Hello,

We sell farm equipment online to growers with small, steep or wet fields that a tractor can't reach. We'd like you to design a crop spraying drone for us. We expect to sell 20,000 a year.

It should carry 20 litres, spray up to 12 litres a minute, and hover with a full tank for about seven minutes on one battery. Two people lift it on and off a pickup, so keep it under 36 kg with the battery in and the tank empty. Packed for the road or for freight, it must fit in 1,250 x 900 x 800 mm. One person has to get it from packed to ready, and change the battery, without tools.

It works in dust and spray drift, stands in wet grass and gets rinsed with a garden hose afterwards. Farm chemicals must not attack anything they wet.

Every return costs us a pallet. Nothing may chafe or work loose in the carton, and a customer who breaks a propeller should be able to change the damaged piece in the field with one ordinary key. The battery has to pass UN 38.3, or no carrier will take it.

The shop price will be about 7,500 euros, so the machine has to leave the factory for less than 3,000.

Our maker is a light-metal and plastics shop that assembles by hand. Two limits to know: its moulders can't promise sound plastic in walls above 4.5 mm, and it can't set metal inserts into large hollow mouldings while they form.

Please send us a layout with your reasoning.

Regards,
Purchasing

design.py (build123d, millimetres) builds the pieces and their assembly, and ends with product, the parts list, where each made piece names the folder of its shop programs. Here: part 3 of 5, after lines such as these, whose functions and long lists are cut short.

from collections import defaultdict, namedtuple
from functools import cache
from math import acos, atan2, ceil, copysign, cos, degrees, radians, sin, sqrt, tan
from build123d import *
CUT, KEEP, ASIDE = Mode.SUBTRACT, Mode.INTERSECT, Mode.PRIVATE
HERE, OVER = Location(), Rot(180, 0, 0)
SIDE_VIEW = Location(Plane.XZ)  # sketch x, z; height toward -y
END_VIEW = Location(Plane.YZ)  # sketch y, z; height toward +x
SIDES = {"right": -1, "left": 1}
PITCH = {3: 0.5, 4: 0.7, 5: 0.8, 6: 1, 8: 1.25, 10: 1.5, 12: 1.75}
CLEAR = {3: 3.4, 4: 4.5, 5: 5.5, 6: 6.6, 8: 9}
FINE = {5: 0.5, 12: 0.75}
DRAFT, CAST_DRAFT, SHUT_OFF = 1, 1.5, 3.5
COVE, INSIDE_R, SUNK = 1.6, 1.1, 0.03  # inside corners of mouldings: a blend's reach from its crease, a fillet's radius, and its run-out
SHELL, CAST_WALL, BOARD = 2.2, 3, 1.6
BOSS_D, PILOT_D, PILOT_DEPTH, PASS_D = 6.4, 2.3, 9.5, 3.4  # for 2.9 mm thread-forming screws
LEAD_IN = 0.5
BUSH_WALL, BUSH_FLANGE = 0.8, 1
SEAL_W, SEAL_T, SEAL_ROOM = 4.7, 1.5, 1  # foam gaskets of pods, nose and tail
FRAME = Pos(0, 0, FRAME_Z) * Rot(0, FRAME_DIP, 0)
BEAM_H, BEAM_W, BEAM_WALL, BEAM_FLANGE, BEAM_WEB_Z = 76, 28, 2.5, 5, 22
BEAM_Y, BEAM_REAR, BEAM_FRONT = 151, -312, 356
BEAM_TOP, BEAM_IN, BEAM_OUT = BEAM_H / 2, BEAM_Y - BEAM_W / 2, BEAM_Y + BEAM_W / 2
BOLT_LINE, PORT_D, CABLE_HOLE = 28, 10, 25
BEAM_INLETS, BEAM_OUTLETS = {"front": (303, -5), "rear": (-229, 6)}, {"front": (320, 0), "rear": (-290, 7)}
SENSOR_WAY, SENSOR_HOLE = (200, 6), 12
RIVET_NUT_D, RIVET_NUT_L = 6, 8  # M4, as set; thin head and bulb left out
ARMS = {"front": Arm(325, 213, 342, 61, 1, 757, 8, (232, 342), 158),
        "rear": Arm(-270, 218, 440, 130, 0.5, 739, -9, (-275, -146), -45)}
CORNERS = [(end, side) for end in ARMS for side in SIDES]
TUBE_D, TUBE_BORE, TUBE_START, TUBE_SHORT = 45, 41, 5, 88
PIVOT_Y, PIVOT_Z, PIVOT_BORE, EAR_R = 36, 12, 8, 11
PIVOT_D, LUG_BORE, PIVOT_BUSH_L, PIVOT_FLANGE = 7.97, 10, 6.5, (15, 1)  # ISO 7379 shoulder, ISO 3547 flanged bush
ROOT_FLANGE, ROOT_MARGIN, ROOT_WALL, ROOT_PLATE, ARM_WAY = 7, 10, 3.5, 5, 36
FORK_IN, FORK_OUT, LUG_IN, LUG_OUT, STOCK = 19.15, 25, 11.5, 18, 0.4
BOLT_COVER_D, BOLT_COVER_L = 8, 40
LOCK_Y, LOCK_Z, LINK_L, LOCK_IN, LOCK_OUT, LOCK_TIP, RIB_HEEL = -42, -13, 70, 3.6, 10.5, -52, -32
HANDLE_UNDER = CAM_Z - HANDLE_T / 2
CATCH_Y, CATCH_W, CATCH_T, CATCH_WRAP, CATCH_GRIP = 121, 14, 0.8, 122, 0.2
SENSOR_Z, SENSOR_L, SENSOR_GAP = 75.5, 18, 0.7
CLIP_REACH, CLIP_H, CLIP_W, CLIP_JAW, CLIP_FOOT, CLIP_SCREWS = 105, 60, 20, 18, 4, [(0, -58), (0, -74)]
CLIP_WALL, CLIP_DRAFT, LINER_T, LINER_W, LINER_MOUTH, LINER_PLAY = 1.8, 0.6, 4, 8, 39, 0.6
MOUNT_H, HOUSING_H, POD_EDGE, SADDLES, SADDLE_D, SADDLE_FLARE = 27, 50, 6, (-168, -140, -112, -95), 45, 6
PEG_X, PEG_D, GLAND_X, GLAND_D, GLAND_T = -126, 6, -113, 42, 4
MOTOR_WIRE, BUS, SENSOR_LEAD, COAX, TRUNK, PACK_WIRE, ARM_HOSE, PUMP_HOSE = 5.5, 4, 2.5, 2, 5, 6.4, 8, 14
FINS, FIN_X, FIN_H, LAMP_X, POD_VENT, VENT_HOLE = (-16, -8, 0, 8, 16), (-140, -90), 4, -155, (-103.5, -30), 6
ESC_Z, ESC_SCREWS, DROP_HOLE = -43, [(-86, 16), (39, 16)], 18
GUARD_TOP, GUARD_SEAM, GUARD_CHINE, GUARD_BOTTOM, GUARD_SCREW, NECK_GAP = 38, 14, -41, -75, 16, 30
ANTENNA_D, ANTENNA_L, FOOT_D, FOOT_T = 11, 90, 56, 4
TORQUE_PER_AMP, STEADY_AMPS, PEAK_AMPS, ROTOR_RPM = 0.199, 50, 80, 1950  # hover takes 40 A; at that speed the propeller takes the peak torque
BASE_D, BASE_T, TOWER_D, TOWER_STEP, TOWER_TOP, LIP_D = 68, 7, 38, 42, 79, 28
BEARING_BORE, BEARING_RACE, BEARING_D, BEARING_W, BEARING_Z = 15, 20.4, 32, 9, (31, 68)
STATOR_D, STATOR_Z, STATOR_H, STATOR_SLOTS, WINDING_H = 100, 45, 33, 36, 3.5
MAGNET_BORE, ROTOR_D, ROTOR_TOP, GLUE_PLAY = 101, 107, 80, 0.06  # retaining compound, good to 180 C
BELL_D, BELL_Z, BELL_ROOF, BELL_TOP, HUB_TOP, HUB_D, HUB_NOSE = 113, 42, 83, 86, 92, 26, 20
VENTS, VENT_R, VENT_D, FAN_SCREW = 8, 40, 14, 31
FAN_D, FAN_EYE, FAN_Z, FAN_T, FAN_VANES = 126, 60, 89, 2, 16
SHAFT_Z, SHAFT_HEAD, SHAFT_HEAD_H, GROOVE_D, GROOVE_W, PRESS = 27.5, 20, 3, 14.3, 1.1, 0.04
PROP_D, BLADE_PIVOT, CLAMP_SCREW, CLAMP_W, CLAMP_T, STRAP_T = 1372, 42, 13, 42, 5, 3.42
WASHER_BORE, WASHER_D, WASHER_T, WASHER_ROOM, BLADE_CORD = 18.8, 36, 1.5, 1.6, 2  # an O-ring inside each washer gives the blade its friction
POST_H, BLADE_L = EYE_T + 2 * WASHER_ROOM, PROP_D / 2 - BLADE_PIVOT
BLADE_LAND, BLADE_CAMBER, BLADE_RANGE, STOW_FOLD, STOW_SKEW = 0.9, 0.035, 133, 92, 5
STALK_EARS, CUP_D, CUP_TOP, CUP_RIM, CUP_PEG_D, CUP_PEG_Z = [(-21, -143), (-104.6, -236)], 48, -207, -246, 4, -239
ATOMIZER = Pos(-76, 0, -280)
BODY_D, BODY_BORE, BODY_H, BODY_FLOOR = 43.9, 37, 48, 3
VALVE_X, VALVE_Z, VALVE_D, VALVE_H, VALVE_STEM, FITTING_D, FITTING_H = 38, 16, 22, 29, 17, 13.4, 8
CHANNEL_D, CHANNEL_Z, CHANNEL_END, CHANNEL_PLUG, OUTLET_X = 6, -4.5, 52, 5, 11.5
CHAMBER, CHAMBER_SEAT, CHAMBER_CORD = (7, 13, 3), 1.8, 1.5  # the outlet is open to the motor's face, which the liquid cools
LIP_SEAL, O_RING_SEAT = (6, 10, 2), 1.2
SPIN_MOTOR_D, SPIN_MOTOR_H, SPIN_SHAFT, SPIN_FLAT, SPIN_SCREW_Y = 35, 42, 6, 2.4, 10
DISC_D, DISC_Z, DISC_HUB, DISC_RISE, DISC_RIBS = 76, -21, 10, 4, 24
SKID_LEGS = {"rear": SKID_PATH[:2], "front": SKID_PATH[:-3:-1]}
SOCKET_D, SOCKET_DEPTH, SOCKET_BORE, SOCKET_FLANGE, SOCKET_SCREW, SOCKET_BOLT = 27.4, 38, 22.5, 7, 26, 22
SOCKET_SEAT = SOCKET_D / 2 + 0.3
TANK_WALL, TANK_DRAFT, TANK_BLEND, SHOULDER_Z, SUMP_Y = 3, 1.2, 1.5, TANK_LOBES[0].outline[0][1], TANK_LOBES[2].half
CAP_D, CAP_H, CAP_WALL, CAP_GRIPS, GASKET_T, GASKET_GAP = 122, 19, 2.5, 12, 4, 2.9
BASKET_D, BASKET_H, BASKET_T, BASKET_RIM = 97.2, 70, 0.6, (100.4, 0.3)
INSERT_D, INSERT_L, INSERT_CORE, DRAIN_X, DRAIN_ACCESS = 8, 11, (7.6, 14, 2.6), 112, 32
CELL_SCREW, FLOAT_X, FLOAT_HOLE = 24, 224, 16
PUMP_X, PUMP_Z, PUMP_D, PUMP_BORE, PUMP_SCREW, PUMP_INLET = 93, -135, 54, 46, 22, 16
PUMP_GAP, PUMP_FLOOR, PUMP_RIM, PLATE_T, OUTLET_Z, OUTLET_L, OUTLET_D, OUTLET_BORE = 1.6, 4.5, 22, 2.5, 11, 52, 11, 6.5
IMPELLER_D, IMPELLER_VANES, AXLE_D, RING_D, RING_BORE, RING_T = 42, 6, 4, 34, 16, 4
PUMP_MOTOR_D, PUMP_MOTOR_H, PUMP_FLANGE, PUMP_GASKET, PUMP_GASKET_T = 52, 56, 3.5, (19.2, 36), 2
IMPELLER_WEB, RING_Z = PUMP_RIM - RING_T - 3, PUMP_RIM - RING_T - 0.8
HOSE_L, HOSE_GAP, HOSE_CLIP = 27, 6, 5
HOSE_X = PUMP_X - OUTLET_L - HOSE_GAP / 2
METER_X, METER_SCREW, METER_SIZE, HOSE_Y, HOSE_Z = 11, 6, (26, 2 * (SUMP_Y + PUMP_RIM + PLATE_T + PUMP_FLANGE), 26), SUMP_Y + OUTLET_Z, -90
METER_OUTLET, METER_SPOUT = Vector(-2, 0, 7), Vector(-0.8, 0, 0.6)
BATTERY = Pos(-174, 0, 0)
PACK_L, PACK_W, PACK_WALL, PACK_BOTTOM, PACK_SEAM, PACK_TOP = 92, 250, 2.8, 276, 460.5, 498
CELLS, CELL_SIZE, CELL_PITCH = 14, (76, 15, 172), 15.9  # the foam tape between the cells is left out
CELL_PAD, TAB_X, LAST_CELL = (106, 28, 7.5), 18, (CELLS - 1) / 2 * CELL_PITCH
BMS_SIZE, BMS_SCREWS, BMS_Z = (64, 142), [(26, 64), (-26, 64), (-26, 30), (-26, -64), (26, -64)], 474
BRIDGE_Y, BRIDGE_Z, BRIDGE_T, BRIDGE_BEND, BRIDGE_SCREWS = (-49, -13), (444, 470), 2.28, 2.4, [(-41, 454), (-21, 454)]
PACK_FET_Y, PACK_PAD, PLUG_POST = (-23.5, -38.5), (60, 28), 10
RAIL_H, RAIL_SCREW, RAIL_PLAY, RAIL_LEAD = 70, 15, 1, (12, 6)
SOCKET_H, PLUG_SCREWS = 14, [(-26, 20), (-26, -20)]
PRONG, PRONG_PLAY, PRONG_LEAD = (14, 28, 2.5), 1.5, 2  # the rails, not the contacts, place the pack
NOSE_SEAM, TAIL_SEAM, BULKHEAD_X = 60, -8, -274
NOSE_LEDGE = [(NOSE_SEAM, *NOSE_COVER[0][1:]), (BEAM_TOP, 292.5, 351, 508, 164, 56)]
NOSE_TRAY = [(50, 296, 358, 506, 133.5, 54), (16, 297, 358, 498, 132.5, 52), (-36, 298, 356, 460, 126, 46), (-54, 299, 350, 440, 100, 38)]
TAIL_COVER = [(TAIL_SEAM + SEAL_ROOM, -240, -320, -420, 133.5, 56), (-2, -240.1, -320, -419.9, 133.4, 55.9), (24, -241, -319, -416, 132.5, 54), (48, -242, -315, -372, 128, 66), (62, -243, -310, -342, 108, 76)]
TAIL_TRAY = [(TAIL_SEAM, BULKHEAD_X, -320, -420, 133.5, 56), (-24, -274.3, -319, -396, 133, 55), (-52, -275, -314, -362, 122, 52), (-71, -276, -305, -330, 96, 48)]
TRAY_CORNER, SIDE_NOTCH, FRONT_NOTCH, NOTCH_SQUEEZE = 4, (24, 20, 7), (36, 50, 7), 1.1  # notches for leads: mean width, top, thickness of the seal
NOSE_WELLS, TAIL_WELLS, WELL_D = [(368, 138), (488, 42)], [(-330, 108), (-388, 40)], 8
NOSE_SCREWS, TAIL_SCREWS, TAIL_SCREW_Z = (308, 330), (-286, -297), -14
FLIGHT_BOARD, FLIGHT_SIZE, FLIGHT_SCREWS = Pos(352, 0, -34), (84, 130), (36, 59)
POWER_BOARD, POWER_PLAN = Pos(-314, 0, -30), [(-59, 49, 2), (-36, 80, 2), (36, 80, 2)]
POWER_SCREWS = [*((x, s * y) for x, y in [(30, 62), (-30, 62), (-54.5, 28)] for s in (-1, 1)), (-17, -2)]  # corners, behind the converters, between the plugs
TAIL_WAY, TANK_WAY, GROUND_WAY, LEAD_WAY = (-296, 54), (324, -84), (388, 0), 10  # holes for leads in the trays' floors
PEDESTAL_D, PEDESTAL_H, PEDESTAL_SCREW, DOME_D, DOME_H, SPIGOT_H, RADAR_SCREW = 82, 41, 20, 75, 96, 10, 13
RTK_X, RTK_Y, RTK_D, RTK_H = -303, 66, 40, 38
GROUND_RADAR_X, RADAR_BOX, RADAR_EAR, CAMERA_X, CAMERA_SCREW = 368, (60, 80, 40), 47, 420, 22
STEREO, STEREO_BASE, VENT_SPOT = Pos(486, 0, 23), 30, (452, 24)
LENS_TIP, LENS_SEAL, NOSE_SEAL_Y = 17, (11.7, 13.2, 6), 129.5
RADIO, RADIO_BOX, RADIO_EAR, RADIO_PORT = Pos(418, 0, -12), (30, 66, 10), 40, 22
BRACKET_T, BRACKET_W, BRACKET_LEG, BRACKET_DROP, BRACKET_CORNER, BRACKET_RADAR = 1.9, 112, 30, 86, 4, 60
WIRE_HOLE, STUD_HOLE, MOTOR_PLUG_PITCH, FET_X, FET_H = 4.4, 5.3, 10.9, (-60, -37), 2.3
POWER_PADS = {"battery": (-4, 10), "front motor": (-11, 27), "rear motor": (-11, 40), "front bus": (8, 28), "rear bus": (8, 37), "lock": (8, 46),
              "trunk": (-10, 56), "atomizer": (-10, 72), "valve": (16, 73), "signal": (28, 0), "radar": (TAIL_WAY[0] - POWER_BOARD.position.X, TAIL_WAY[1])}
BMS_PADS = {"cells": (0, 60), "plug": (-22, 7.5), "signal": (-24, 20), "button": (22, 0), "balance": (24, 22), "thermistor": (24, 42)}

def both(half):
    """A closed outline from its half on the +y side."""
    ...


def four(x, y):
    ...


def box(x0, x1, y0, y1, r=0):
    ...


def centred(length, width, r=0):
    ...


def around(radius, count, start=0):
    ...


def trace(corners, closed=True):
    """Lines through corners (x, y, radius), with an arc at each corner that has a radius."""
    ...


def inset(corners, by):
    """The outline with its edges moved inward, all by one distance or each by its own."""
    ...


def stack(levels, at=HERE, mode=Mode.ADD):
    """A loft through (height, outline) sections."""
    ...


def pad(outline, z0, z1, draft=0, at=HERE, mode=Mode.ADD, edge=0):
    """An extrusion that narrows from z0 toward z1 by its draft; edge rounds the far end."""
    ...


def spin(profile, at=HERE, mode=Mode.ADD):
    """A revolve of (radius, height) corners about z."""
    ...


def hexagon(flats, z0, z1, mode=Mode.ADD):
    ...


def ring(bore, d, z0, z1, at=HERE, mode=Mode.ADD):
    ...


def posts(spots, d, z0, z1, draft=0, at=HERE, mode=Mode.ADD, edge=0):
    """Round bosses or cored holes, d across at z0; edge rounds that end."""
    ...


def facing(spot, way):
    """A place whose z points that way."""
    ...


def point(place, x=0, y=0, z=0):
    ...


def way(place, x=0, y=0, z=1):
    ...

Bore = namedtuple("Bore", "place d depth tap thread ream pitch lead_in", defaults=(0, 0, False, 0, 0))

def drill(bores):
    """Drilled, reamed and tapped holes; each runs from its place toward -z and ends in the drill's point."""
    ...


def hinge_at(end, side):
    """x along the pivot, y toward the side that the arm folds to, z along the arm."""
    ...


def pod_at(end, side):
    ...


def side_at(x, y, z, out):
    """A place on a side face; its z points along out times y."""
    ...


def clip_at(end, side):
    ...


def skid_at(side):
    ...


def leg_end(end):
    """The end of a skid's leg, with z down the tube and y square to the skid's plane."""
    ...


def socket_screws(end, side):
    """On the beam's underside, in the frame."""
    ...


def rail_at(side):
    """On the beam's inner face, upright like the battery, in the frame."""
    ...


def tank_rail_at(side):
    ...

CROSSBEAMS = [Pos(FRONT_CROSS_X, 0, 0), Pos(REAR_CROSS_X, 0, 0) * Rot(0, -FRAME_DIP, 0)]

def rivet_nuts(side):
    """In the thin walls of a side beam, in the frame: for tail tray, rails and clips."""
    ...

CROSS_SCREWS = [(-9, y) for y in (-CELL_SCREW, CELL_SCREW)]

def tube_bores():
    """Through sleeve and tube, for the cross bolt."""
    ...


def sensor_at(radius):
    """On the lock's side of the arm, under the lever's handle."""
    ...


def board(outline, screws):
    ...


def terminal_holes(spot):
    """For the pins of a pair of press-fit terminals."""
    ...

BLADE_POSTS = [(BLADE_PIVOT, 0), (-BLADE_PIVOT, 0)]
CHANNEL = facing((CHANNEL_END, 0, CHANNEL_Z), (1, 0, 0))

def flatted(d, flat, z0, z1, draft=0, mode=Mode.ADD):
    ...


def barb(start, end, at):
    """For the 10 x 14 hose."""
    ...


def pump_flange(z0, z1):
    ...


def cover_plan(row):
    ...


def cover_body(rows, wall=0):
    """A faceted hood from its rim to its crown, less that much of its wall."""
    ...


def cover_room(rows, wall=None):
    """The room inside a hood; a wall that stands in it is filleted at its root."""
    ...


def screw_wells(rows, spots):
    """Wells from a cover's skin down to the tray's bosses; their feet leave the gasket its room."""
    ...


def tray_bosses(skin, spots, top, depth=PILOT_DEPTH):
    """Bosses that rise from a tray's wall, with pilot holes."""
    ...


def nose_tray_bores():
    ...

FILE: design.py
def make_nose_tray(machined=True):
    """Hangs by its ledge on the side beams."""
    floor, skin = NOSE_TRAY[-1][0], cover_body(NOSE_LEDGE, SHELL / 2) + cover_body(NOSE_TRAY, SHELL / 2)
    with BuildPart() as p:
        add([cover_body(NOSE_LEDGE), cover_body(NOSE_TRAY)])
        fillet(p.faces().filter_by(Plane.XY).sort_by(Axis.Z)[1].inner_wires()[0].edges(), INSIDE_R)
        add(cover_room(NOSE_LEDGE), mode=CUT)
        add(cover_room(NOSE_TRAY), mode=CUT)
        tray_bosses(skin, both(NOSE_WELLS), NOSE_LEDGE[0][0])
        tray_bosses(skin, [tuple(point(FLIGHT_BOARD, x, y)) for x, y in four(*FLIGHT_SCREWS)], FLIGHT_BOARD.position.Z)
        tray_bosses(skin, [tuple(point(STEREO, -14, y)) for y in (-15, 15)], STEREO.position.Z)
        tray_bosses(skin, both([(RADIO.position.X, RADIO_EAR)]), RADIO.position.Z)
        posts([(x, y) for x in NOSE_SCREWS for y in (-BEAM_Y, BEAM_Y)], CLEAR[4], BEAM_TOP, BEAM_TOP + SHELL, mode=CUT)
        posts(both([(GROUND_RADAR_X, RADAR_EAR), (CAMERA_X, CAMERA_SCREW)]), CLEAR[4], floor, floor + SHELL, mode=CUT)
        posts([TANK_WAY, GROUND_WAY, (CAMERA_X, 0)], LEAD_WAY, floor, floor + SHELL, mode=CUT)
        if machined:
            drill(nose_tray_bores())
    return p.part


def make_nose_gasket():
    with BuildPart() as p:
        pad(cover_plan(NOSE_LEDGE[0]), NOSE_SEAM, NOSE_SEAM + SEAL_T)
        pad(inset(cover_plan(NOSE_LEDGE[0]), SEAL_W), NOSE_SEAM, NOSE_SEAM + SEAL_T, mode=CUT)
    return p.part


TAIL_PADS = box(TAIL_SCREWS[1] - 7, TAIL_SCREWS[0] + 7, -BEAM_IN, BEAM_IN, 2.6)
NOTCHES = [("front", FRONT_NOTCH, Pos(BULKHEAD_X - SHELL / 2, 0) * Rot(0, 0, 90)),
           *(("side", SIDE_NOTCH, Pos(sum(TAIL_SCREWS) / 2, s * (TAIL_COVER[0][4] - SHELL / 2 - 0.2))) for s in (-1, 1))]


def frame_notch(mode=CUT):
    """Where the tail cover steps over the crossbeam."""
    return pad(box(BULKHEAD_X, -200, -160, 160), TAIL_COVER[0][0], BEAM_TOP + 3, SHUT_OFF, mode=mode)


def notch_width(mean, top, z):
    return mean + (TAIL_SEAM + top - 2 * z) * tan(radians(SHUT_OFF))


def lead_notches(mode=CUT):
    return [pad(centred(notch_width(width, top, TAIL_SEAM), 2 * thickness), TAIL_SEAM, top, SHUT_OFF, at, mode) for _, (width, top, thickness), at in NOTCHES]


def plug_notch(mode=CUT):
    return pad(box(BULKHEAD_X + 2, -200, -42, 42, 6), BEAM_TOP + 3, 70, -SHUT_OFF, mode=mode)


def make_tail_cover():
    """A bulkhead shuts the power board's room behind the crossbeam."""
    rim, top = TAIL_COVER[0][0], TAIL_COVER[-1][0]
    with BuildPart() as p:
        add(cover_body(TAIL_COVER))
        add(cover_room(TAIL_COVER, pad(box(BULKHEAD_X - 2, BULKHEAD_X, -BEAM_IN, BEAM_IN), rim, top, -0.55, mode=ASIDE)), mode=CUT)
        screw_wells(TAIL_COVER, both(TAIL_WELLS))
        frame_notch()
        lead_notches()
        plug_notch()
        posts(both([(RTK_X, RTK_Y)]), 10.4, top - SHELL, top, mode=CUT)
    return p.part


def make_tail_gasket():
    with BuildPart() as p:
        for outline in (cover_plan(TAIL_TRAY[0]), inset(TAIL_PADS, 1.1)):
            pad(outline, TAIL_SEAM, TAIL_SEAM + SEAL_T)
        pad(inset(cover_plan(TAIL_TRAY[0]), SEAL_W), TAIL_SEAM, TAIL_SEAM + SEAL_T, mode=CUT)
    return p.part


def tail_tray_bores():
    return [Bore(side_at(x, s * BEAM_IN, TAIL_SCREW_Z, s), CLEAR[4], 4) for x in TAIL_SCREWS for s in (-1, 1)]


def make_tail_tray(machined=True):
    rim, floor, skin = TAIL_TRAY[0][0], TAIL_TRAY[-1][0], cover_body(TAIL_TRAY, SHELL / 2)
    with BuildPart() as p:
        add(cover_body(TAIL_TRAY))
        pad(TAIL_PADS, rim, rim - 14, 0.5)
        add(cover_room(TAIL_TRAY), mode=CUT)
        pad(inset(TAIL_PADS, SHELL), rim, rim - 14 + SHELL, 0.5, mode=CUT)
        tray_bosses(skin, both(TAIL_WELLS), rim)
        tray_bosses(skin, [tuple(point(POWER_BOARD, x, y)) for x, y in POWER_SCREWS], POWER_BOARD.position.Z)
        posts([TAIL_WAY], LEAD_WAY, floor, floor + SHELL, mode=CUT)
        if machined:
            drill(tail_tray_bores())
    return p.part


def make_flight_board():
    with BuildPart() as p:
        board(centred(*FLIGHT_SIZE, 2), four(*FLIGHT_SCREWS))
    return p.part


def make_power_board():
    with BuildPart() as p:
        board(both(POWER_PLAN), POWER_SCREWS)
        terminal_holes(POWER_PADS["battery"])
    return p.part


DECK = PEDESTAL_H + SPIGOT_H


def dome_screws():
    return [side_at(0, s * DOME_D / 2, PEDESTAL_H + 4.5, s) for s in (-1, 1)]


def pedestal_bores():
    return [Bore(at * Pos(0, 0, -2), PILOT_D, 10) for at in dome_screws()]


def make_radar_pedestal(machined=True):
    r, top, spigot = PEDESTAL_D / 2, DOME_D / 2, DOME_D / 2 - 2.3
    with BuildPart() as p:
        spin([(r, 0), (r - 0.03, 2.8), (top, PEDESTAL_H), (spigot, PEDESTAL_H), (spigot - 0.15, DECK, 1), (5, DECK), (5, DECK - 2.5), (spigot - 2.7, DECK - 2.5, INSIDE_R),
              (spigot - 2.5, PEDESTAL_H - 1), (top - 2.2, PEDESTAL_H - 4), (r - 2.5, 0)])
        posts(four(PEDESTAL_SCREW, PEDESTAL_SCREW), BOSS_D - 0.8, 0, DECK - 1, -0.55)
        for s in (-1, 1):  # a second wall for the dome's screws to bite in
            pad(box(-4.5, 4.5, s * (spigot - 8.2), s * (spigot - 4.2), 1), DECK - 1, PEDESTAL_H + 0.5, DRAFT)
        posts(four(PEDESTAL_SCREW, PEDESTAL_SCREW), PILOT_D, 0, PILOT_DEPTH, mode=CUT)
        posts([(RADAR_SCREW, 0), (-RADAR_SCREW, 0)], CLEAR[3], DECK - 2.5, DECK, mode=CUT)
        if machined:
            drill(pedestal_bores())
    return p.part


def dome_bores():
    return [Bore(at, PASS_D, 3) for at in dome_screws()]


def make_radar_dome(machined=True):
    r, top = DOME_D / 2, PEDESTAL_H + DOME_H
    with BuildPart() as p:
        spin([(r, PEDESTAL_H), (r - 1.2, top, 6), (0, top), (0, top - 2), (r - 3.2, top - 2, 4), (r - 2, PEDESTAL_H)])
        if machined:
            drill(dome_bores())
    return p.part


BRACKET_X = BEAM_W / 2 - 2


def make_radar_bracket():
    t, x = BRACKET_T, BRACKET_X
    with BuildPart() as p:
        pad([(x - BRACKET_LEG, 0), (x, 0, 2 * t + 0.1), (x, -BRACKET_DROP), (x - t, -BRACKET_DROP), (x - t, -t, t + 0.1), (x - BRACKET_LEG, -t)], -BRACKET_W / 2, BRACKET_W / 2, at=SIDE_VIEW)
        fillet([e for e in p.edges() if abs(e.length - t) < 0.01], BRACKET_CORNER)
        posts(CROSS_SCREWS, CLEAR[4], -t, 0, mode=CUT)
        posts([(y, -BRACKET_RADAR) for y in (-RADAR_EAR, RADAR_EAR)], CLEAR[4], x - t, x, at=END_VIEW, mode=CUT)
    return p.part


# ---------------------------------------------------------------- bought parts

HEADS = {"ISO4762": {3: (5.5, 3, 2.5), 4: (7, 4, 3), 5: (8.5, 5, 4), 8: (13, 8, 6)},
         "ISO7380": {3: (5.7, 1.65, 2), 4: (7.6, 2.2, 2.5), 5: (9.5, 2.75, 3), 6: (10.5, 3.3, 4), 8: (14, 4.4, 5)},
         "TAPPING": {2.9: (5.5, 2.4, 2)}}
NUTS = {"ISO7040 M5": (5, 8, 4.7, 6.2), "ISO7040 M6": (6, 10, 5.2, 7), "ISO4035 M5x0.5": (5, 8, 2.5, 2.5),
        "ISO4035 M6": (6, 10, 3, 3), "ISO4035 M10": (10, 16, 5, 5), "ISO4035 M12x0.75": (12, 18, 6, 6)}


def make_screw(name):
    standard, size = name.split()
    d, length = map(float, size.lstrip("M").split("x"))
    across, high, key = HEADS[standard][d]
    crown = [(across / 2, 0.9 * high), (0.45 * across, high)] if standard == "ISO4762" else [(across / 2, 0.2 * high), (0.42 * across, 0.65 * high), (0.28 * across, high)]
    with BuildPart() as p:
        spin([(0, -length), (0.38 * d, -length), (d / 2, 0.12 * d - length), (d / 2, 0), (across / 2, 0), *crown, (0, high)])
        hexagon(key, 0.45 * high, high, CUT)
    return p.part


def make_nut(name):
    d, flats, high, top = NUTS[name]
    with BuildPart() as p:
        hexagon(flats, 0, high)
        ring(0, 0.92 * flats, 0, top)
        ring(0, d, 0, top, mode=CUT)
    return p.part


def make_pivot_screw():
    r, end = PIVOT_D / 2, -2 * FORK_OUT
    with BuildPart() as p:
        spin([(0, end - 11), (2.4, end - 11), (3, end - 10.4), (3, end), (r - LEAD_IN, end), (r, end + LEAD_IN), (r, 0), (6.5, 0), (6.5, 5.5, 0.6), (0, 5.5)])
        hexagon(4, 2.2, 5.5, CUT)
    return p.part


def make_ring(bore, d, high):
    """Washers, bearing rings, rivet nuts, pins and hose."""
    with BuildPart() as p:
        ring(bore, d, 0, high)
    return p.part


def make_turned(profile):
    with BuildPart() as p:
        spin(profile)
    return p.part


def make_o_ring(bore, cord):
    with BuildPart() as p:
        Torus((bore + cord) / 2, cord / 2)
    return p.part


def make_bush(hole, length):
    """Flanged rubber, 3 % over its hole."""
    bore, r = hole / 2 - BUSH_WALL, 0.515 * hole
    return make_turned([(bore, BUSH_FLANGE), (r + 1.2, BUSH_FLANGE), (r + 1.2, 0), (r, 0), (r, LEAD_IN - length), (hole / 2 - 0.2, -length), (bore, -length)])


def make_cable_seal(hole, length):
    """Gel, up to 18 % over its hole."""
    r, h = hole / 2 + min(0.09 * hole, 1.35), length / 2  # it closes round the leads, whose room is left out
    return make_turned(both([(0, h), (r - 1, h), (r, h - 1)]))


def make_notch_seal(notch):
    """A slit block of soft rubber, which the tail cover's notch squeezes round the leads."""
    width, top, thickness = notch
    with BuildPart() as p:
        stack([(z, centred(notch_width(width, top, z) + 2 * NOTCH_SQUEEZE, thickness)) for z in (TAIL_COVER[0][0], top + NOTCH_SQUEEZE)])
    return p.part


def make_circlip():
    with BuildPart() as p:
        ring(GROOVE_D, 18.7, 0, 1)
        pad(box(0, 12, -1, 1), 0, 1, mode=CUT)
    return p.part


def make_arm_tube(end):
    with BuildPart() as p:
        ring(TUBE_BORE, TUBE_D, TUBE_START, ARMS[end].length - TUBE_SHORT)
        pegs = [hinge_at(end, side).inverse() * pod_at(end, side) * Pos(PEG_X, 0, TUBE_D / 2) for side in SIDES]
        drill([*tube_bores(), *(Bore(at, PEG_D, 4) for at in (*pegs, sensor_at(TUBE_D / 2)))])
    return p.part

def make_lever_catch():
    """The lock's second catch: its jaws snap round the arm's tube."""
    middle, r = LOCK_Y - HANDLE_UNDER, TUBE_D / 2 - CATCH_GRIP
    tube, across = SIDE_VIEW * Pos(0, middle), (-CATCH_W / 2, CATCH_W / 2)
    x, z = around(r, 1, 90 - CATCH_WRAP)[0]
    with BuildPart() as p:
        for t, mode in ((CATCH_T, Mode.ADD), (0, CUT)):
            pad(box(-6 - t, 6 + t, middle, t - CATCH_T, 1 + t), *across, at=SIDE_VIEW, mode=mode)
            ring(0, 2 * (r + t), *across, tube, mode)
            pad([(x + t - 2, z + 3), (x + t + 5, z - 7.5), (-x - t - 5, z - 7.5), (2 - x - t, z + 3)], *across, at=tube, mode=mode)
        pad(box(-TUBE_D, TUBE_D, -TUBE_D, z - 7), *across, at=tube, mode=CUT)
        posts([(0, 0)], CLEAR[4], 0, -CATCH_T, mode=CUT)
    return p.part


def make_stator():
    """Laminated teeth, with the end windings above and below them, on a hub."""
    top, r = STATOR_Z + STATOR_H, STATOR_D / 2
    with BuildPart() as p:
        ring(TOWER_D + GLUE_PLAY, STATOR_D, STATOR_Z, top)
        slot = pad(box(r - 3, r + 1, -1.1, 1.1), STATOR_Z, top, mode=ASIDE)
        with PolarLocations(0, STATOR_SLOTS):
            add(slot, mode=CUT)
        posts(around(27.5, 6, 30), 12, STATOR_Z, top, mode=CUT)
        spin(box(34.5, r - 3.5, STATOR_Z - WINDING_H, top + WINDING_H, 2.5))
    return p.part


def make_thermal_pad():
    with BuildPart() as p:
        pad(centred(11, 37), CAST_WALL - HOUSING_H, ESC_Z - FET_H)
    return p.part


def make_battery_thermal_pad():
    with BuildPart() as p:
        pad(centred(*PACK_PAD), BRIDGE_Z[1], BMS_Z - FET_H)
    return p.part


def make_rod_antenna():
    with BuildPart() as p:
        spin([(0, 0), (FOOT_D / 2, 0), (FOOT_D / 2, -FOOT_T), (ANTENNA_D / 2 + 0.5, -FOOT_T, 2), (ANTENNA_D / 2, -ANTENNA_L, 3), (0, -ANTENNA_L)])
        posts(four(GUARD_SCREW, GUARD_SCREW), CLEAR[3], -FOOT_T, 0, mode=CUT)
    return p.part


SPIN_TIP = DISC_Z + 2


def make_atomizer_motor():
    with BuildPart() as p:
        ring(0, SPIN_MOTOR_D, BODY_FLOOR, BODY_FLOOR + SPIN_MOTOR_H)
        ring(0, SPIN_SHAFT + 0.06, BODY_FLOOR, SPIN_MOTOR_H, mode=CUT)
        posts(both([(0, SPIN_SCREW_Y)]), 3, BODY_FLOOR, BODY_FLOOR + 6.5, mode=CUT)
    return p.part


def make_chamber_seal():
    """An O-ring, as it lies round the chamber's mouth."""
    path = trace(inset(centred(*CHAMBER), -CHAMBER_CORD / 2))
    with BuildPart() as p:
        sweep(Face(Wire.make_circle(CHAMBER_CORD / 2, Plane(path @ 0, z_dir=path % 0))), path)
    return p.part


def make_atomizer_shaft():
    with BuildPart() as p:
        ring(0, SPIN_SHAFT, DISC_Z + DISC_HUB + 0.5, SPIN_MOTOR_H - 0.05)
        flatted(SPIN_SHAFT, SPIN_FLAT, SPIN_TIP, 0)
        ring(0, 3, SPIN_TIP, SPIN_TIP + 8, mode=CUT)
    return p.part


PUMP_FACE = PUMP_RIM + PLATE_T


def make_pump_motor():
    with BuildPart() as p:
        pump_flange(PUMP_FACE, PUMP_FACE + PUMP_FLANGE)
        spin([(0, PUMP_FACE), (PUMP_MOTOR_D / 2, PUMP_FACE), (PUMP_MOTOR_D / 2, PUMP_FACE + PUMP_MOTOR_H, 5), (0, PUMP_FACE + PUMP_MOTOR_H)])
        ring(0, RING_D + 4, PUMP_FACE, PUMP_FACE + 9, mode=CUT)
        ring(0, 6.06, PUMP_FACE, PUMP_FACE + 45, mode=CUT)
    return p.part


def make_impeller_magnet():
    """A rebate keeps it in the impeller, and two flats carry the torque."""
    r, top = RING_D / 2, RING_Z + RING_T
    with BuildPart() as p:
        spin([(RING_BORE / 2, RING_Z), (r, RING_Z), (r, top - 1.2), (r - 2, top - 1.2), (r - 2, top), (RING_BORE / 2, top)])
        pad(centred(RING_D + 1, RING_D - 2), RING_Z, top, mode=KEEP)
    return p.part


def make_hose_clip():
    """Its two ears point down."""
    with BuildPart() as p:
        ring(PUMP_HOSE - 0.7, PUMP_HOSE + 0.9, -HOSE_CLIP / 2, HOSE_CLIP / 2)
        for turn in (-30, 30):
            pad(box(-0.4, 0.4, -PUMP_HOSE / 2, -PUMP_HOSE / 2 - 6), -HOSE_CLIP / 2, HOSE_CLIP / 2, at=Rot(0, 0, turn))
    return p.part


def make_eared_box(size, ear, thread, ear_t=8):
    """A sealed unit under a bar with a hole in each end."""
    length, width, high = size
    with BuildPart() as p:
        pad(centred(length, width, 6), 0, high, 3, edge=3)
        pad(centred(14, 2 * ear + 14, 6), 0, ear_t)
        posts(both([(0, ear)]), thread, 0, ear_t, mode=CUT)
    return p.part


def make_flow_meter():
    """Each channel has a barb that faces its pump, and a push-in outlet for the arm's hose that points up and back."""
    with BuildPart() as p:
        pad(centred(*METER_SIZE[:2], 2), -METER_SIZE[2] / 2, METER_SIZE[2] / 2, edge=1.5)
        for s in (-1, 1):
            posts([(-METER_SCREW, 0), (METER_SCREW, 0)], 4, 0, -8, at=side_at(0, s * METER_SIZE[1] / 2, 0, s), mode=CUT)
        for y in (-HOSE_Y, HOSE_Y):
            barb(0, HOSE_X - HOSE_GAP / 2 - METER_X, Pos(0, y) * END_VIEW)
            posts([(0, 0)], FITTING_D, 0, 16, at=facing(METER_OUTLET + (0, y, 0), METER_SPOUT))
    return p.part


def make_load_cell(place):
    """Its pad lies against the tank's drafted shoulder."""
    rise = SHOULDER_Z + BEAM_OUT * tan(radians(TANK_DRAFT))
    with BuildPart() as p:
        pad(box(-14, 14, 0, 6, 1), 0, 15)
        pad([(-BEAM_OUT, rise), (0, SHOULDER_Z), (BEAM_OUT, rise), (BEAM_OUT, 80), (-BEAM_OUT, 80)], 0, BEAM_FRONT, at=place.inverse() * END_VIEW, mode=CUT)
        pad(centred(2 * CELL_SCREW + 12, 12, 2), 0, 5.5)
        posts([(x, 0) for x in (-CELL_SCREW, CELL_SCREW)], CLEAR[4], 0, 6, mode=CUT)
    return p.part


def make_cell():
    with BuildPart() as p:
        pad(centred(*CELL_SIZE[:2], 3), 0, CELL_SIZE[2])
        for x in (-TAB_X, TAB_X):
            pad(centred(20, 1), CELL_SIZE[2], CELL_SIZE[2] + 4, at=Pos(x, 0))
    return p.part


def make_pack_fuse():
    """In place of the link between the tabs of the two middle cells."""
    with BuildPart() as p:
        pad(centred(20, CELL_PITCH - 1), 1, 3.5)
        pad(centred(22, 9, 1), 0.5, 7)
    return p.part


def make_battery_socket():
    """A pocket with a flared mouth and a drain."""
    pocket = inset(centred(*PRONG), -PRONG_PLAY)
    with BuildPart() as p:
        pad(centred(26, 64, 3), 0, 4)
        pad(centred(26, 38, 3), 0, SOCKET_H)
        stack([(3, pocket), (SOCKET_H - 2 * PRONG_LEAD, pocket), (SOCKET_H, inset(pocket, -PRONG_LEAD))], mode=CUT)
        pad(box(0, 13, -3, 3), 3, 5, mode=CUT)
        posts(CROSS_SCREWS, CLEAR[4], 0, 4, mode=CUT)
    return p.part


SOCKET = FRAME * CROSSBEAMS[1] * Pos(0, 0, BEAM_TOP)


def make_battery_plug():
    """Reaches back from the lid and down into the socket; its two copper posts stand on the battery board."""
    (x, _, z), prong = (BATTERY.inverse() * SOCKET).position, centred(*PRONG)
    with BuildPart() as p:
        pad(box(x - 13, -12, -27, 27, 5), PACK_TOP, PACK_TOP + 3)
        pad(box(x - 13, -12, -15, 15, 5), PACK_TOP, PACK_TOP + 13, 5, edge=2)
        pad(centred(26, 38, 3), z + SOCKET_H + 0.5, PACK_TOP, at=Pos(x, 0))
        stack([(z + 4, inset(prong, PRONG_LEAD)), (z + 4 + 2 * PRONG_LEAD, prong), (PACK_TOP, prong)], Pos(x, 0))
        posts(both([BMS_PADS["plug"]]), PLUG_POST, BMS_Z + BOARD, PACK_TOP)
        posts(both([BMS_PADS["plug"]]), 5, BMS_Z + BOARD, BMS_Z + 14, mode=CUT)
        posts(PLUG_SCREWS, PASS_D, PACK_TOP, PACK_TOP + 3, mode=CUT)
    return p.part


def make_pilot_camera():
    ball = Vector(57, 0, -38)
    with BuildPart() as p:
        pad(centred(26, 2 * CAMERA_SCREW + 14, 6), 0, -8)
        pad([(-12, -7), (13, -7), (30, -4, 4), (62, -23, 8), (48, -52, 8), (-12, -22, 4)], -14, 14, at=SIDE_VIEW)
        spin([(0, -25), (19.5, -25, 8), (19.5, 25, 8), (0, 25)], Pos(ball) * SIDE_VIEW)
        spin([(0, 0), (11, 0), (11, 22), (8, 22), (7, 20.5), (0, 20.5)], Pos(ball) * Rot(0, 95, 0))
        posts(both([(0, CAMERA_SCREW)]), 4, 0, -8, mode=CUT)
    return p.part


def make_stereo_camera():
    with BuildPart() as p:
        pad(box(-9, 8, -38, 38, 2), 0, 17)
        pad(box(-19, 0, -20, 20, 3), 0, 2)
        posts([(y, 8) for y in (-STEREO_BASE, STEREO_BASE)], 12, 0, LENS_TIP, at=END_VIEW)
        posts([(-14, y) for y in (-15, 15)], PASS_D, 0, 2, mode=CUT)
    return p.part


def make_radar_drive():
    with BuildPart() as p:
        ring(0, 58, DECK, DECK + 22)
        ring(0, 10.06, DECK + 8, DECK + 22, mode=CUT)
        posts([(RADAR_SCREW, 0), (-RADAR_SCREW, 0)], 3, DECK, DECK + 7, mode=CUT)
    return p.part


def make_radar_antenna():
    with BuildPart() as p:
        ring(0, 10, DECK + 8.05, DECK + 24)
        ring(0, 56, DECK + 23, DECK + 27)
        pad(centred(10, 54, 2), DECK + 27, DECK + 78)
    return p.part


PIVOT_WASHER = (6.4, 12, 1.6)
ARM_LAMP = [(0, 6), (3, 6), (3, 0), (9, 0), (9, -5, 3), (0, -5)]
LOCK_SENSOR = box(0, 2.5, -SENSOR_L, 0)
PIVOT_BUSH = [(PIVOT_BORE / 2 + 0.01, -PIVOT_BUSH_L), (LUG_BORE / 2 - 0.3, -PIVOT_BUSH_L), (LUG_BORE / 2 + 0.02, 0.6 - PIVOT_BUSH_L), (LUG_BORE / 2 + 0.02, 0),
              (PIVOT_FLANGE[0] / 2, 0), (PIVOT_FLANGE[0] / 2, PIVOT_FLANGE[1]), (PIVOT_BORE / 2 + 0.01, PIVOT_FLANGE[1], 1)]
VALVE = [(0, -VALVE_STEM), (4, -VALVE_STEM), (4, 0), (VALVE_D / 2, 0), (VALVE_D / 2, VALVE_H, 2), (FITTING_D / 2, VALVE_H), (FITTING_D / 2, VALVE_H + FITTING_H), (0, VALVE_H + FITTING_H)]
SHAFT_SEAL = [(2.85, 0), (3.6, 0), (3.9, 1.2), (4.3, 1.2), (4.3, 0), (5.12, 0), (5.12, 2), (3.3, 2)]
PUMP_ROTOR = [(0, PUMP_FACE + 0.6), (RING_D / 2, PUMP_FACE + 0.6), (RING_D / 2, PUMP_FACE + 8), (3, PUMP_FACE + 8), (3, PUMP_FACE + 44.95), (0, PUMP_FACE + 44.95)]
TANK_INSERT = [(2, 0), ((INSERT_D + PRESS) / 2, 0), ((INSERT_D + PRESS) / 2, -INSERT_L, 1), (0, -INSERT_L), (0, -8.5), (2, -8.5)]  # its barbs, 8.5 across, are left out
AIR_VALVE = [(0, 6), (1.4, 6), (2.8, CAP_WALL), (2.05, CAP_WALL), (2.05, 0), (4, 0), (4, -1), (11, -0.8), (12.5, 0.1), (14, 0.1), (12, -1.5), (0, -2.5)]
FILLER_BASKET = [(BASKET_RIM[0] / 2, BASKET_RIM[1]), (BASKET_RIM[0] / 2, 0), (BASKET_D / 2, 0), (BASKET_D / 2, -BASKET_H, 12), (0, -BASKET_H), (0, BASKET_T - BASKET_H),
                 (BASKET_D / 2 - BASKET_T, BASKET_T - BASKET_H, 12 - BASKET_T), (BASKET_D / 2 - BASKET_T, BASKET_RIM[1])]  # its wall is mesh
DRAIN_PLUG = [(0, 6), (10, 6, 1), (10, 0), (7.3, 0), (7.3, -6), (6.5, -7), (0, -7)]
STRAINER = [(9.4, 0.35), (9.4, 0), (PUMP_INLET / 2 - 0.15, 0), (7.5, -38), (0, -38), (0, -37.4), (6.9, -37.4), (7.2, 0.35)]  # its wall is mesh
LEVEL_FLOAT = [(0, 12), (5, 12), (5, 4), (12, 4), (12, 0), (7.22, 0), (7.22, -5), (3, -5), (3, -12), (7, -12), (7, -32), (3, -32), (3, -40), (0, -40)]
VENT_PLUG = [(0, 2), (8, 2, 1), (8, 0), (VENT_HOLE / 2, 0), (VENT_HOLE / 2, -7), (0, -7)]
SHOULDER_SCREW = [(0, -7), (2.5, -7), (2.5, 0), (3, 0), (3, 20), (5.5, 20), (5.5, 24), (1.7, 24), (1.7, 21.8), (0, 21.8)]
POWER_BUTTON = [(0, 3), (5, 3), (5, 2), (8, 2, 1), (8, 0), (6, 0), (6, -11), (0, -11)]
RTK_ANTENNA = [(0, -10), (5, -10), (5, 0), (RTK_D / 2, 0), (RTK_D / 2 - 1.5, RTK_H, 7), (0, RTK_H)]


# ---------------------------------------------------------------- list of pieces

def made(names, material, finish):
    return {name: {"folder": name.lower().replace(" ", "_"), "material": material, "finish": finish} for name in names}


def bought(name, finish, material, grams, *threads, **more):
    return {"bought": name, "finish": finish, "material": material, "grams": grams, **({"threads": list(threads)} if threads else {}), **more}


def thread(male, d, spot, z0, z1, pitches=PITCH):
    return {"male": male, "d": d, "pitch": pitches[d], "from": [*spot, z0], "to": [*spot, z1]}


BLACK, DARK, PALE, COATED = "#17181a plastic", "#34373a plastic", "#d9dbdc plastic", "#25282b paint"
MAIN_MOTOR = "frameless outrunner motor 100 x 33, 48 rpm/V, 52 V 4000 W"
SPIN_MOTOR = "sealed brushless motor 35 x 42 with driver, 52 V 250 W"  # 6 litres a minute take 0.15 N m at 10000 rpm
PUMP_MOTOR = "sealed brushless motor 52 x 56 with driver and two-part magnetic coupling, 52 V 70 W"
RADAR_UNIT = "rotating phased-array radar with motor and angle sensor, 12 V 15 W"
PIECES = {
    **made(["Side beam right", "Side beam left", "Crossbeam"], "aluminium 6063-T6", COATED),
    **made([*(f"{name} {end} {side}" for name in ("Hinge root", "Skid socket") for end, side in CORNERS), "Arm sleeve", "Motor base", "Motor bell"], "aluminium A380", COATED),
    **made(["Motor mount", "Controller housing"], "aluminium A380", "#3c4042 paint"),
    **made(["Skid", "Battery handle"], "aluminium 6061-T6", "#141516 paint"),
    **made(["Blade clamp", "Clamp strap"], "aluminium 6061-T6", "black anodised aluminium"),
    **made(["Radar bracket"], "aluminium 5052-H32", "black anodised aluminium"),
    **made(["Heat bridge"], "aluminium 5052-H32", "aluminium"),
    **made(["Bearing spacer", "Inner spacer"], "aluminium 6061-T6", "aluminium"),
    **made(["Battery shell"], "aluminium 6063-T6", "#8b8d8b paint"),
    **made(["Anchor pin", "Lever pin", "Lock stud", "Meter bracket"], "stainless steel 304", "stainless steel"),
    **made(["Motor shaft"], "stainless steel 303", "stainless steel"),
    **made(["Lock lever", "Cam seat"], "stainless steel 420", "blackened steel"),
    **made(["Blade ccw", "Blade cw", "Blade core ccw", "Blade core cw"], "PA6-GF30", "#2b2e31 plastic"),
    **made(["Arm clip", "Cooling cover", "Stalk left", "Stalk right", "Battery rail", "Tank rail", "Battery latch"], "PA6-GF30", BLACK),
    **made(["Pod bowl", "Pod collar"], "PA6-GF30", "#222426 plastic"),
    **made(["Atomizer housing", "Channel plug", "Pump housing", "Pump partition"], "PP-GF30", BLACK),
    **made(["Impeller"], "PPS-GF40", BLACK),
    **made(["Atomizer disc"], "acetal (POM)", BLACK),
    **made(["Blade washer"], "PET", BLACK),
    **made(["Tank cap", "Meter guard"], "PP", "#222426 plastic"),
    **made(["Tank"], "HDPE", "#f1f1ef plastic"),
    **made(["Beam plug", "Clip liner", "Cable gland", "Cable gland front", "Pump gasket"], "rubber EPDM", "black rubber"),
    **made(["Cap gasket", "Cell pad", "Pod gasket", "Nose gasket", "Tail gasket"], "foam", "black rubber"),  # closed-cell EPDM
    **made(["Battery foot", "Battery lid"], "PC-ABS V0", DARK),
    **made(["Nose cover", "Nose tray", "Tail cover"], "ASA", PALE),
    **made(["Tail tray"], "ASA", DARK),
    **made(["Radar pedestal"], "ASA", "#5c5e60 plastic"),
    **made(["Radar dome"], "ASA", "#b9bbbd plastic"),
    **made(["Speed controller", "Flight board", "Power board", "Battery board"], "FR4", "green board"),
    **{f"Arm tube {end}": bought(f"carbon fibre tube {TUBE_D} x {TUBE_BORE} x {a.length - TUBE_SHORT - TUBE_START}, drilled", BLACK, "carbon fibre", 275) for end, a in ARMS.items()},
    "Stator": bought(MAIN_MOTOR, "copper", "steel", 930),
    "Magnet ring": bought(MAIN_MOTOR, "steel", "steel", 280),
    "Bearing inner ring": {"bought": "BEARING 6002"},
    "Bearing outer ring": {"bought": "BEARING 6002"},
    "Circlip": bought("circlip DIN 471 15 x 1", "stainless steel", "stainless spring steel 301", 0.7, flexible=True),
    "Wave washer": bought("wave spring washer for a 32 mm bearing", "steel", "spring steel", 0.6, flexible=True),
    "Rivet nut": bought("knurled thin-head rivet nut M4", "stainless steel", "stainless steel 304", 1, thread(False, 4, (0, 0), 0, -RIVET_NUT_L)),
    "Blade ring": {"bought": "ORING 14x2", "material": "rubber EPDM"},
    "Pivot screw": bought("socket shoulder screw ISO 7379 8 x 50, M6", "stainless steel", "stainless steel 420", 27, thread(True, 6, (0, 0), -2 * FORK_OUT, -2 * FORK_OUT - 11)),
    "Pivot bush": bought("flanged PTFE-lined bronze bush 8 x 10 x 7.5", "bronze", "phosphor bronze", 2.5),
    "Pivot washer": {"bought": "ISO7089 M6", "finish": "stainless steel"},
    "Bolt cover": bought(f"nylon spacer 5.3 x {BOLT_COVER_D} x {BOLT_COVER_L}", BLACK, "PA6", 1.3),
    "Lever catch": bought(f"coated spring clip for {TUBE_D} mm tube", BLACK, "stainless spring steel 301", 13, flexible=True),
    "Lock sensor": bought("inductive proximity sensor M5 x 0.5, range 1.5 mm, 12 V", "stainless steel", "stainless steel 304", 2, thread(True, 5, (0, 0), 0, -SENSOR_L, FINE)),
    "Arm lamp front": bought("sealed LED lamp M6, red, 12 V 0.5 W", "#d8261c plastic", "PC", 4, thread(True, 6, (0, 0), 0, 6)),
    "Arm lamp rear": bought("sealed LED lamp M6, green, 12 V 0.5 W", "#4be04b plastic", "PC", 4, thread(True, 6, (0, 0), 0, 6)),
    "Thermal pad": bought("self-adhesive thermal pad 11 x 37 x 2, 6 W/mK", "#7fa6c9 rubber", "silicone", 2),
    "Battery thermal pad": bought("self-adhesive thermal pad 60 x 28 x 2, 6 W/mK", "#7fa6c9 rubber", "silicone", 9),
    "Rod antenna": bought("flanged rod antenna 2.4 and 5.8 GHz", BLACK, "ASA", 22),
    "Radio unit": bought("video and control link 2.4 and 5.8 GHz, with encoder, 12 V 5 W", "aluminium", "aluminium", 45),
    "Atomizer motor": bought(SPIN_MOTOR, "aluminium", "aluminium", 150, *(thread(False, 3, spot, BODY_FLOOR, BODY_FLOOR + 6.5) for spot in both([(0, SPIN_SCREW_Y)]))),
    "Atomizer shaft": bought(SPIN_MOTOR, "stainless steel", "stainless steel 316", 11, thread(False, 3, (0, 0), SPIN_TIP, SPIN_TIP + 8)),
    "Shaft seal": bought("rotary lip seal 6 x 10 x 2", "black rubber", "rubber FKM", 0.2),
    "Spray valve": bought("solenoid valve, 4 mm orifice, M8 outlet, push-in inlet for 8 mm hose, 12 V 4 W", BLACK, "PP", 60, thread(True, 8, (0, 0), 0, -VALVE_STEM)),
    "Chamber seal": bought("O-ring 11 x 1.5", "black rubber", "rubber FKM", 0.1),
    "Valve seal": {"bought": "ORING 8x1.5", "material": "rubber FKM"},
    "Pump motor": bought(PUMP_MOTOR, COATED, "aluminium", 210),
    "Pump rotor": bought(PUMP_MOTOR, "steel", "steel", 80),
    "Impeller magnet": bought(PUMP_MOTOR, BLACK, "magnet", 20),
    "Impeller axle": bought("ceramic pin 4 x 18", "white plastic", "ceramic", 0.7),
    "Thrust washer": bought("ceramic washer 4.2 x 8 x 1", "white plastic", "ceramic", 0.1),
    "Pump hose": bought(f"hose 10 x {PUMP_HOSE}, {HOSE_L} long", "black rubber", "rubber EPDM", 2),
    "Hose clip": bought(f"spring band hose clip {PUMP_HOSE} x {HOSE_CLIP}", "stainless steel", "stainless spring steel 301", 1.5, flexible=True),
    "Pump seal": {"bought": "ORING 47x1.5", "material": "rubber FKM"},
    "Tank insert": bought("blind knurled heat-set insert M4, 8 x 11", "stainless steel", "stainless steel 316", 2, thread(False, 4, (0, 0), 0, -8.5)),
    "Strainer": bought("thimble strainer 16 x 38, 50 mesh", "stainless steel", "stainless steel 316", 4),
    "Level float": bought("push-in float switch, 14 mm", BLACK, "PP", 14),
    "Air valve": bought("umbrella valve 28 mm, opens at 5 mbar", "black rubber", "rubber FKM", 1.5),
    "Filler basket": bought("lift-out filler basket strainer 97 x 70, 80 mesh", "stainless steel", "stainless steel 316", 40),  # finer than the pumps' strainers, so it is the one to clean
    "Drain plug": bought("expanding drain plug 14 mm with thumb screw", BLACK, "PP", 4),
    "Nose vent": bought("adhesive membrane vent 6 mm", BLACK, "ASA", 1),
    "Pod vent": bought("adhesive membrane vent 6 mm", BLACK, "ASA", 1),
    "Lens seal": bought("rubber sleeve 12 x 6", "black rubber", "silicone", 0.2),
    "Notch seal side": bought("self-adhesive slit cable seal 24 x 28 x 7", "black rubber", "rubber EPDM", 4),
    "Notch seal front": bought("self-adhesive slit cable seal 36 x 58 x 7", "black rubber", "rubber EPDM", 12),
    "Vent plug": bought("membrane vent M6", BLACK, "PA6", 1, thread(True, 6, (0, 0), 0, -7)),
    "Flow meter": bought("two-channel electromagnetic flow meter with CAN, 52 V 1 W", DARK, "PP", 150,
                         *({**thread(False, 4, (0, 0), 0, 0), "from": [x, y, 0], "to": [x, y - copysign(8, y), 0]} for x, y in four(METER_SCREW, METER_SIZE[1] / 2))),
    "Load cell side": bought("load cell 30 kg, 13 high", "aluminium", "aluminium", 14),
    "Load cell front": bought("load cell 30 kg, 10 high", "aluminium", "aluminium", 14),
    "Cell": bought("lithium pouch cell 3.73 V 13 Ah 15 C, 25 C peak", "aluminium", "aluminium", 335),
    "Pack fuse": bought("weld-in battery fuse 200 A 80 V", BLACK, "aluminium", 8),
    "Power button": bought("sealed push button M12 x 0.75", "stainless steel", "stainless steel 304", 8, thread(True, 12, (0, 0), 0, -11, FINE)),
    "Battery plug": bought("blade plug 60 V 300 A with signal pins and M5 posts", "#8a8d90 plastic", "PA6-GF30 V0", 110,
                           *(thread(False, 5, spot, BMS_Z + BOARD, BMS_Z + 14) for spot in both([BMS_PADS["plug"]]))),
    "Battery socket": bought("blade socket 60 V 300 A with floating contacts and signal pins", BLACK, "PA6-GF30 V0", 55),
    "Shoulder screw": bought("socket shoulder screw 6 x 20, M5", "stainless steel", "stainless steel 304", 8, thread(True, 5, (0, 0), 0, -7)),
    "Friction washer": bought("rubber washer 6.2 x 11 x 1", "black rubber", "rubber EPDM", 0.1),
    "Radar drive": bought(RADAR_UNIT, "aluminium", "aluminium", 130, *(thread(False, 3, (x, 0), DECK, DECK + 7) for x in (-RADAR_SCREW, RADAR_SCREW))),
    "Radar antenna": bought(RADAR_UNIT, "#2c6b3a plastic", "aluminium", 70),
    "Ground radar": bought("sealed 24 GHz radar, 12 V 3 W", DARK, "ASA", 130, *(thread(False, 4, spot, 0, 8) for spot in both([(0, RADAR_EAR)]))),
    "Pilot camera": bought("sealed pilot camera on its arm, 12 V 3 W", DARK, "ASA", 140, *(thread(False, 4, spot, 0, -8) for spot in both([(0, CAMERA_SCREW)]))),
    "Stereo camera": bought("stereo camera module with depth processor, 60 mm base, 12 V 2 W", BLACK, "aluminium", 40),
    "RTK antenna": bought("helix RTK antenna, M10 stud", PALE, "ASA", 35, thread(True, 10, (0, 0), 0, -10)),
}


# ---------------------------------------------------------------- assembly, step by step

PLACES, BODIES = defaultdict(list), defaultdict(list, frame=[])
ORDER, JOINS, JOINTS, STOPS, DRIVES, BENDS = [], [], [], [], [], []
UP, DOWN = (0, 0, 1), (0, 0, -1)


def fit(piece, place, body):
    PLACES[piece].append(place)
    BODIES[body].append(f"{piece}-{len(PLACES[piece])}")
    return BODIES[body][-1]


class Bench:
    """A group that is built aside, or the drone itself. A piece comes from its own +z unless a way is given."""

    def __init__(self, name=None, body="frame"):
        self.name, self.body, self.steps = name, body, [] if name else ORDER

    def step(self, names, source, travel, path=None):
        moves = {"path": path} if path else {"from": source, "travel": travel}
        self.steps.append({"put": names, **moves} if self.steps else {"put": names})
        return names

    def each(self, piece, places, source=UP, travel=40, body=None, **more):
        return self.step([fit(piece, place, body or self.body) for place in places], way(places[0], *source), travel, **more)

    def put(self, piece, place, source=UP, travel=60, body=None, **more):
        return self.each(piece, [place], source, travel, body, **more)[0]

    def screws(self, size, places, body=None, travel=None):
        # A machine screw without a lock nut has thread-locking compound, as have the lock's stud and sensor
        piece = f"{'Nut' if size in NUTS else 'Screw'} {size}"
        PIECES[piece] = {"bought": size, "finish": "stainless steel"}
        return self.each(piece, places, UP, travel or (12 if size in NUTS else float(size.split("x")[1]) + 2), body)

    def bush(self, hole, length, place, wall, travel=30):
        piece = f"Bush {hole}x{length}"
        PIECES[piece] = bought(f"flanged rubber grommet {hole} x {length}", "black rubber", "rubber EPDM", 0.5)
        copy = self.put(piece, place, travel=travel)
        join("press", wall, copy)
        return copy

    def seal(self, hole, length, place, wall):
        piece = f"Cable seal {hole}x{length}"
        PIECES[piece] = bought(f"split gel cable seal {hole} x {length}", "black rubber", "silicone", round(hole * hole * length / 1100, 1))
        join("press", wall, self.put(piece, place, travel=20))

    def take(self, group, source=UP, travel=80, path=None):
        ORDER.append({"group": group.name, "steps": group.steps})
        self.step([f"@{group.name}"], source, travel, path)


def join(how, holder, *copies):
    JOINS.extend([copy, holder, how] for copy in copies)


def joint(name, on, moves, place, axis=UP, kind="hinge", **more):
    JOINTS.append({"name": name, "type": kind, "on": on, "moves": moves, "at": place.position, "axis": way(place, *axis), **more})


def drive(name, fixed, moving, rated, peak, rpm):
    DRIVES.append({"joint": name, "by": [fixed, moving], "rated": rated, "peak": peak, "speed": 6 * rpm, "brake": False})


def on(place, spots, z=0, turn=HERE):
    return [place * Pos(x, y, z) * turn for x, y in spots]


def build_frame(drone):
    """Gives the hinge roots, clip liners and side beams by their places."""
    roots, liners, beams = {}, {}, {}
    drone.each("Crossbeam", [FRAME * cross for cross in CROSSBEAMS])
    for side, s in SIDES.items():
        beams[side] = drone.put(f"Side beam {side}", FRAME * Pos(0, s * BEAM_Y, 0), (0, s, 0))
        drone.screws("ISO4762 M5x16", [FRAME * cross * side_at(0, s * (BEAM_IN + BEAM_WALL), z, s) for cross in CROSSBEAMS for z in (-BOLT_LINE, BOLT_LINE)], travel=50)
        for x, turn in ((BEAM_FRONT, HERE), (BEAM_REAR, OVER)):
            join("press", beams[side], drone.put("Beam plug", FRAME * Pos(x, s * BEAM_Y, 0) * END_VIEW * turn, travel=15))
        for wall in rivet_nuts(side):
            join("crimp", beams[side], *drone.each("Rivet nut", [FRAME * at for at in wall], travel=10))
        drone.bush(SENSOR_HOLE, 3, FRAME * side_at(SENSOR_WAY[0], s * BEAM_IN, SENSOR_WAY[1], -s), beams[side])
        for piece, at in (("Battery rail", FRAME * rail_at(side)), ("Tank rail", FRAME * tank_rail_at(side))):
            drone.put(piece, at)
            drone.screws("ISO7380 M4x10", on(at, both([(0, RAIL_SCREW)]), 3), travel=45)
        for end, a in ARMS.items():
            for (x, z), y, out in ((BEAM_INLETS[end], BEAM_OUT, s), (BEAM_OUTLETS[end], BEAM_IN, -s)):
                drone.bush(CABLE_HOLE, 3, FRAME * side_at(x, s * y, z, out), beams[side])
            at, clip = hinge_at(end, side), FRAME * clip_at(end, side)
            root = Bench(f"{end} {side} root")
            roots[end, side] = root.put(f"Hinge root {end} {side}", at)
            root.bush(ARM_WAY, ROOT_PLATE - 0.2, at * Pos(0, 0, -ROOT_PLATE) * OVER, roots[end, side], 150)
            drone.take(root, (0, s, 0), 60)
            drone.screws("ISO7380 M6x35", [FRAME * side_at(x, s * BEAM_IN, z, -s) for x in a.bolts for z in (-BOLT_LINE, BOLT_LINE)])
            holder = drone.put("Arm clip", clip)
            drone.screws("ISO7380 M4x12", on(clip, CLIP_SCREWS, CLIP_FOOT))
            liners[end, side] = drone.put("Clip liner", clip * END_VIEW * Pos(0, 0, -LINER_W / 2), (0, 1, 0))
            join("glue", holder, liners[end, side])
    return roots, liners, beams


def build_skid(drone, side):
    skid = Bench(f"{side} skid")
    skid.put("Skid", skid_at(side))
    for end in SKID_LEGS:
        leg, s = skid_at(side) * leg_end(end), SIDES[side]
        skid.put(f"Skid socket {end} {side}", leg, DOWN)
        skid.screws("ISO7380 M5x35", [leg * side_at(0, s * SOCKET_SEAT, SOCKET_BOLT, s)])
        skid.screws("ISO7040 M5", [leg * side_at(0, -s * SOCKET_SEAT, SOCKET_BOLT, -s)])
    drone.take(skid, -way(FRAME))
    drone.screws("ISO4762 M5x12", [FRAME * at * Pos(0, 0, SOCKET_FLANGE) for end in SKID_LEGS for at in socket_screws(end, side)])


def build_motor(corner, pod, hub):
    arm, rotor = f"{corner} arm", f"{corner} rotor"
    bell = Bench(f"{corner} bell", rotor)
    cup = bell.put("Motor bell", hub)
    magnets, shaft = bell.put("Magnet ring", pod, DOWN), bell.put("Motor shaft", pod, UP, 80)
    join("glue", cup, magnets)
    join("press", cup, shaft)  # the rotor is then balanced to G 6.3 with putty inside the bell
    motor = Bench(f"{corner} motor", arm)
    base = motor.put("Motor base", pod)
    for z in reversed(BEARING_Z):
        _, inner = motor.step([fit("Bearing outer ring", pod * Pos(0, 0, z), arm), fit("Bearing inner ring", pod * Pos(0, 0, z), rotor)], -way(pod), 60)
        join("press", inner, shaft)
        if z == BEARING_Z[1]:
            motor.put("Bearing spacer", pod, DOWN)
            motor.put("Inner spacer", pod, DOWN, body=rotor)
    stator = motor.put("Stator", pod)
    join("glue", base, stator)
    motor.take(bell, way(pod))
    join("snap", shaft, motor.put("Circlip", pod * Pos(0, 0, BEARING_Z[0] - 1.05), DOWN, 10, rotor))
    drive(rotor, stator, magnets, TORQUE_PER_AMP * STEADY_AMPS, TORQUE_PER_AMP * PEAK_AMPS, ROTOR_RPM)
    return motor


def build_propeller(drone, corner, hub, sense):
    rotor, seat = f"{corner} rotor", hub * Pos(0, 0, HUB_TOP)
    drone.put("Cooling cover", hub, body=rotor)
    drone.screws("ISO7380 M3x8", on(hub, four(FAN_SCREW, FAN_SCREW), FAN_Z + FAN_T), rotor)
    drone.put("Blade clamp", seat, body=rotor)
    drone.screws("ISO7380 M5x14", on(seat, four(CLAMP_SCREW, CLAMP_SCREW), CLAMP_T), rotor)
    for k in (1, 2):  # the two blades are weighed and paired to 40 g mm
        post, name = seat * Rot(0, 0, 180 * (k - 1)) * Pos(BLADE_PIVOT, 0, CLAMP_T), f"{corner} blade {k}"
        drone.put("Blade ring", post * Pos(0, 0, WASHER_ROOM / 2), body=rotor)
        drone.put("Blade washer", post, body=rotor)
        blade, middle = Bench(name, name), post * Pos(0, 0, POST_H / 2)
        core, copy = blade.put(f"Blade core {sense}", middle), blade.put(f"Blade {sense}", middle)
        join("overmould", core, copy)
        drone.take(blade, way(post), 60)
        brake = drone.put("Blade ring", post * Pos(0, 0, POST_H - WASHER_ROOM / 2), body=rotor)
        drone.put("Blade washer", post * Pos(0, 0, POST_H - WASHER_T), body=rotor)
        joint(name, rotor, name, post, range=[-BLADE_RANGE, BLADE_RANGE], holds_by=[brake, copy])
    drone.put("Clamp strap", seat * Pos(0, 0, CLAMP_T + POST_H), body=rotor)
    drone.screws("ISO7380 M8x20", on(seat, BLADE_POSTS, CLAMP_T + POST_H + STRAP_T), rotor)

def build_atomizer(side, pod, arm):
    at, disc = pod * ATOMIZER, f"{side} atomizer"
    head = Bench(f"{side} spray head", arm)
    housing = head.put("Atomizer housing", at)
    join("weld", housing, head.put("Channel plug", at * CHANNEL, travel=10))
    join("press", housing, head.put("Shaft seal", at * Pos(0, 0, BODY_FLOOR - LIP_SEAL[2])))
    head.put("Chamber seal", at * Pos(OUTLET_X, 0, BODY_FLOOR - O_RING_SEAT / 2), travel=60)
    drive(disc, *head.step([fit("Atomizer motor", at, arm), fit("Atomizer shaft", at, disc)], way(at), 80), 0.19, 0.4, 10000)
    head.screws("ISO7380 M3x8", on(at, both([(0, SPIN_SCREW_Y)]), 0, OVER))
    head.put("Valve seal", at * Pos(VALVE_X, 0, VALVE_Z - O_RING_SEAT / 2))
    head.put("Spray valve", at * Pos(VALVE_X, 0, VALVE_Z))
    head.put("Atomizer disc", at * Pos(0, 0, DISC_Z), DOWN, 20, disc)
    head.screws("ISO7380 M3x8", [at * Pos(0, 0, DISC_Z) * OVER], disc)
    joint(disc, arm, disc, at, DOWN)
    for half, s in SIDES.items():
        head.put(f"Stalk {half}", pod, (0, s, 0))
    head.screws("TAPPING 2.9x9.5", on(pod * SIDE_VIEW, STALK_EARS, SHELL))
    return head
